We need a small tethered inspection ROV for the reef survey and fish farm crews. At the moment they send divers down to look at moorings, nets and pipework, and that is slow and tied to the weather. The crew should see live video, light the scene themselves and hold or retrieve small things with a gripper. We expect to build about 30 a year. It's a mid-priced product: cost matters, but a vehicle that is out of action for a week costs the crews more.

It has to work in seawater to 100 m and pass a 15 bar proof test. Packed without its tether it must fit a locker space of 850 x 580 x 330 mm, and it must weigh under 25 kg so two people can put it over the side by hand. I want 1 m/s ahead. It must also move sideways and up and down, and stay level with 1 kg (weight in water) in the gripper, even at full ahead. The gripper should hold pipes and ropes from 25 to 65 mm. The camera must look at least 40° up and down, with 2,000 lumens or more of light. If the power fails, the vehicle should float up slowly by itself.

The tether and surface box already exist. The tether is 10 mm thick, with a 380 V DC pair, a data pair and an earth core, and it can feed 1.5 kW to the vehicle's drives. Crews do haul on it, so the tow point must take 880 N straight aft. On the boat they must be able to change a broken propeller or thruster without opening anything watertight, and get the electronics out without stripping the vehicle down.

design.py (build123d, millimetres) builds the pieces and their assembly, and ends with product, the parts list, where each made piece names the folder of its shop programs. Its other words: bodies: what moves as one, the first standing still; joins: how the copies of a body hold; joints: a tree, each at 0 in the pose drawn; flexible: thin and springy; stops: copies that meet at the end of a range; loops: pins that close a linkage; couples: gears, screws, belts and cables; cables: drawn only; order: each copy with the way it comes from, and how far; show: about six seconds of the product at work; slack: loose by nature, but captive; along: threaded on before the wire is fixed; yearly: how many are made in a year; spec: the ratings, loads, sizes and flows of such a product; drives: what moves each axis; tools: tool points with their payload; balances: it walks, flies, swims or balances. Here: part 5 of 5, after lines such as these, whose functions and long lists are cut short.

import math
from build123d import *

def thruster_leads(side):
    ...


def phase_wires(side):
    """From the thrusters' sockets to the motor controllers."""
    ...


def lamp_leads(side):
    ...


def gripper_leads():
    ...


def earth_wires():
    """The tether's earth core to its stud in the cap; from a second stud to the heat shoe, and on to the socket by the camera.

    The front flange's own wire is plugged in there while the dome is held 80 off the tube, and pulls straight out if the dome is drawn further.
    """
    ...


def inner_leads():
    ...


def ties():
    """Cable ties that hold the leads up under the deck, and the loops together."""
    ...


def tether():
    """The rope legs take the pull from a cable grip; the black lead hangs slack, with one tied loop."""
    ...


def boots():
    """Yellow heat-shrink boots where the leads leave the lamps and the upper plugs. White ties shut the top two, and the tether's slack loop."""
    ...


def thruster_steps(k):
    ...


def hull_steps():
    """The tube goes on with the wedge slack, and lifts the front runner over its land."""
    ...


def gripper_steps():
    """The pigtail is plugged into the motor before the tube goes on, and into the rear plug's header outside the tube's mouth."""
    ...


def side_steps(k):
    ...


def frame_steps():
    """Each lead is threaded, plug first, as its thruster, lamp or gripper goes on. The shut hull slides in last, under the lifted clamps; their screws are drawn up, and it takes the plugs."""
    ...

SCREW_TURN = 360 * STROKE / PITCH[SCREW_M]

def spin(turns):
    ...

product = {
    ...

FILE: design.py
    # Supply. The surface box (left out) sends 380 V DC, 4.3 A down the tether; its stop button and insulation monitor open the contactor, which stops every drive; under water the gripper alone still opens.
    #   380 V: tether, shrouded plug, the hull's pins, red pair to the converter, which has its own input fuse and feeds nothing back. All else is 24 V or less, isolated.
    #   Earth: the tether's core goes to its own stud in the rear cap. Green wires lead from the cap to the heat shoe, which is wedged onto the tube's bare land, and by a bullet connector to the front flange.
    #     So the cap's two zinc anodes guard the whole hull. The gripper, which acetal collars insulate, has its own; screws in bare countersinks bond its tube and plug to it.
    #   24 V, 62.5 A: the converter's two pins, soldered into the power board. Two 40 A bolt-down fuses and 4 mm2 pairs feed the upper and the lower motor controller; a 5 A fuse feeds the control board.
    #   Thrusters, 11 A each at full thrust: three-core leads with wet-mate plugs; the stern four from the upper controller, the bow four from the lower. No brakes or encoders.
    #     Both controllers lie on the cold plate, which leads their heat into the rear cap: at 28 A each they run some 16 K over the sea.
    #     Each reports its current and its temperature by its grey lead, holds a motor's peak to 20 A, and cuts a stalled motor by itself. The control board scales the throttles back at 28 A a controller, at 85 C, or if the bus sags:
    #     2 x 28 + 3 = 59 A. Full ahead takes 22 A of each 28, which leaves 3 A, some 17 N, for each upright thruster.
    #   Lamps, 24 V 0.5 A each: yellow leads with two-pin plugs, each from its own 1 A fuse and MOSFET on the control board.
    #   Gripper motor, 24 V: a 1 A fuse, an H-bridge that limits it to 0.27 A, the six-core black lead, a header in the rear plug and the motor's pigtail. Its encoder's inputs have 10 k and a clamp each.
    #     The encoder is homed at a creep. The rod then halts short of the open stop, creeps the last turn to the shut one, and grips at half speed, on the rubber pads.
    #     Nine 5 F capacitors in series, with balancing resistors, are charged through a diode and 100 ohm. If the 24 V fails, they feed the bridge, encoder, microcontroller and depth sensor alone,
    #     through a second diode, and the jaws open as soon as the depth is over 1 m. The gripper shuts only once they hold 22 V.
    #   5 V, 3 A, made on the control board: tilt servo (three wires), encoder (through a diode and 100 ohm), video computer (grey lead, with the serial link), and from the computer the camera and the modem.
    #   3.3 V, 0.1 A, made on the control board: microcontroller, inertial sensor, compass, depth sensor (grey lead), leak probe (white lead; water raises an alarm, and the surface box shuts off).
    #   Throttle signals go by two grey leads, and stop a second after the link is lost.
    "cables": [*[cable for side in (1, -1) for cable in thruster_leads(side) + phase_wires(side) + lamp_leads(side)], *gripper_leads(), *earth_wires(), *inner_leads(), *tether(), *boots(), *ties()],
    "order": [*[step for k in range(8) for step in thruster_steps(k)], *hull_steps(), *gripper_steps(), *side_steps(0), *side_steps(1), *frame_steps()],
    "show": [
        {"light": True, "move": spin(3), "seconds": 1.2, "steady": True},
        {"move": {**spin(7), "camera tilt": -40, "grip": SCREW_TURN}, "seconds": 1.8, "steady": True},
        {"move": {**spin(10), "camera tilt": 35}, "seconds": 1.2, "steady": True},
        {"move": {**spin(14), "camera tilt": 0, "grip": 0}, "seconds": 1.8, "steady": True},
    ],
    "spec": {"grams": 18400, "volts": 380, "watts": 1500, "ip": 68, "loads": [{"on": f"Shackle-{n}", "newtons": 440, "way": [-1, 0, 0]} for n in (1, 2)]},
}
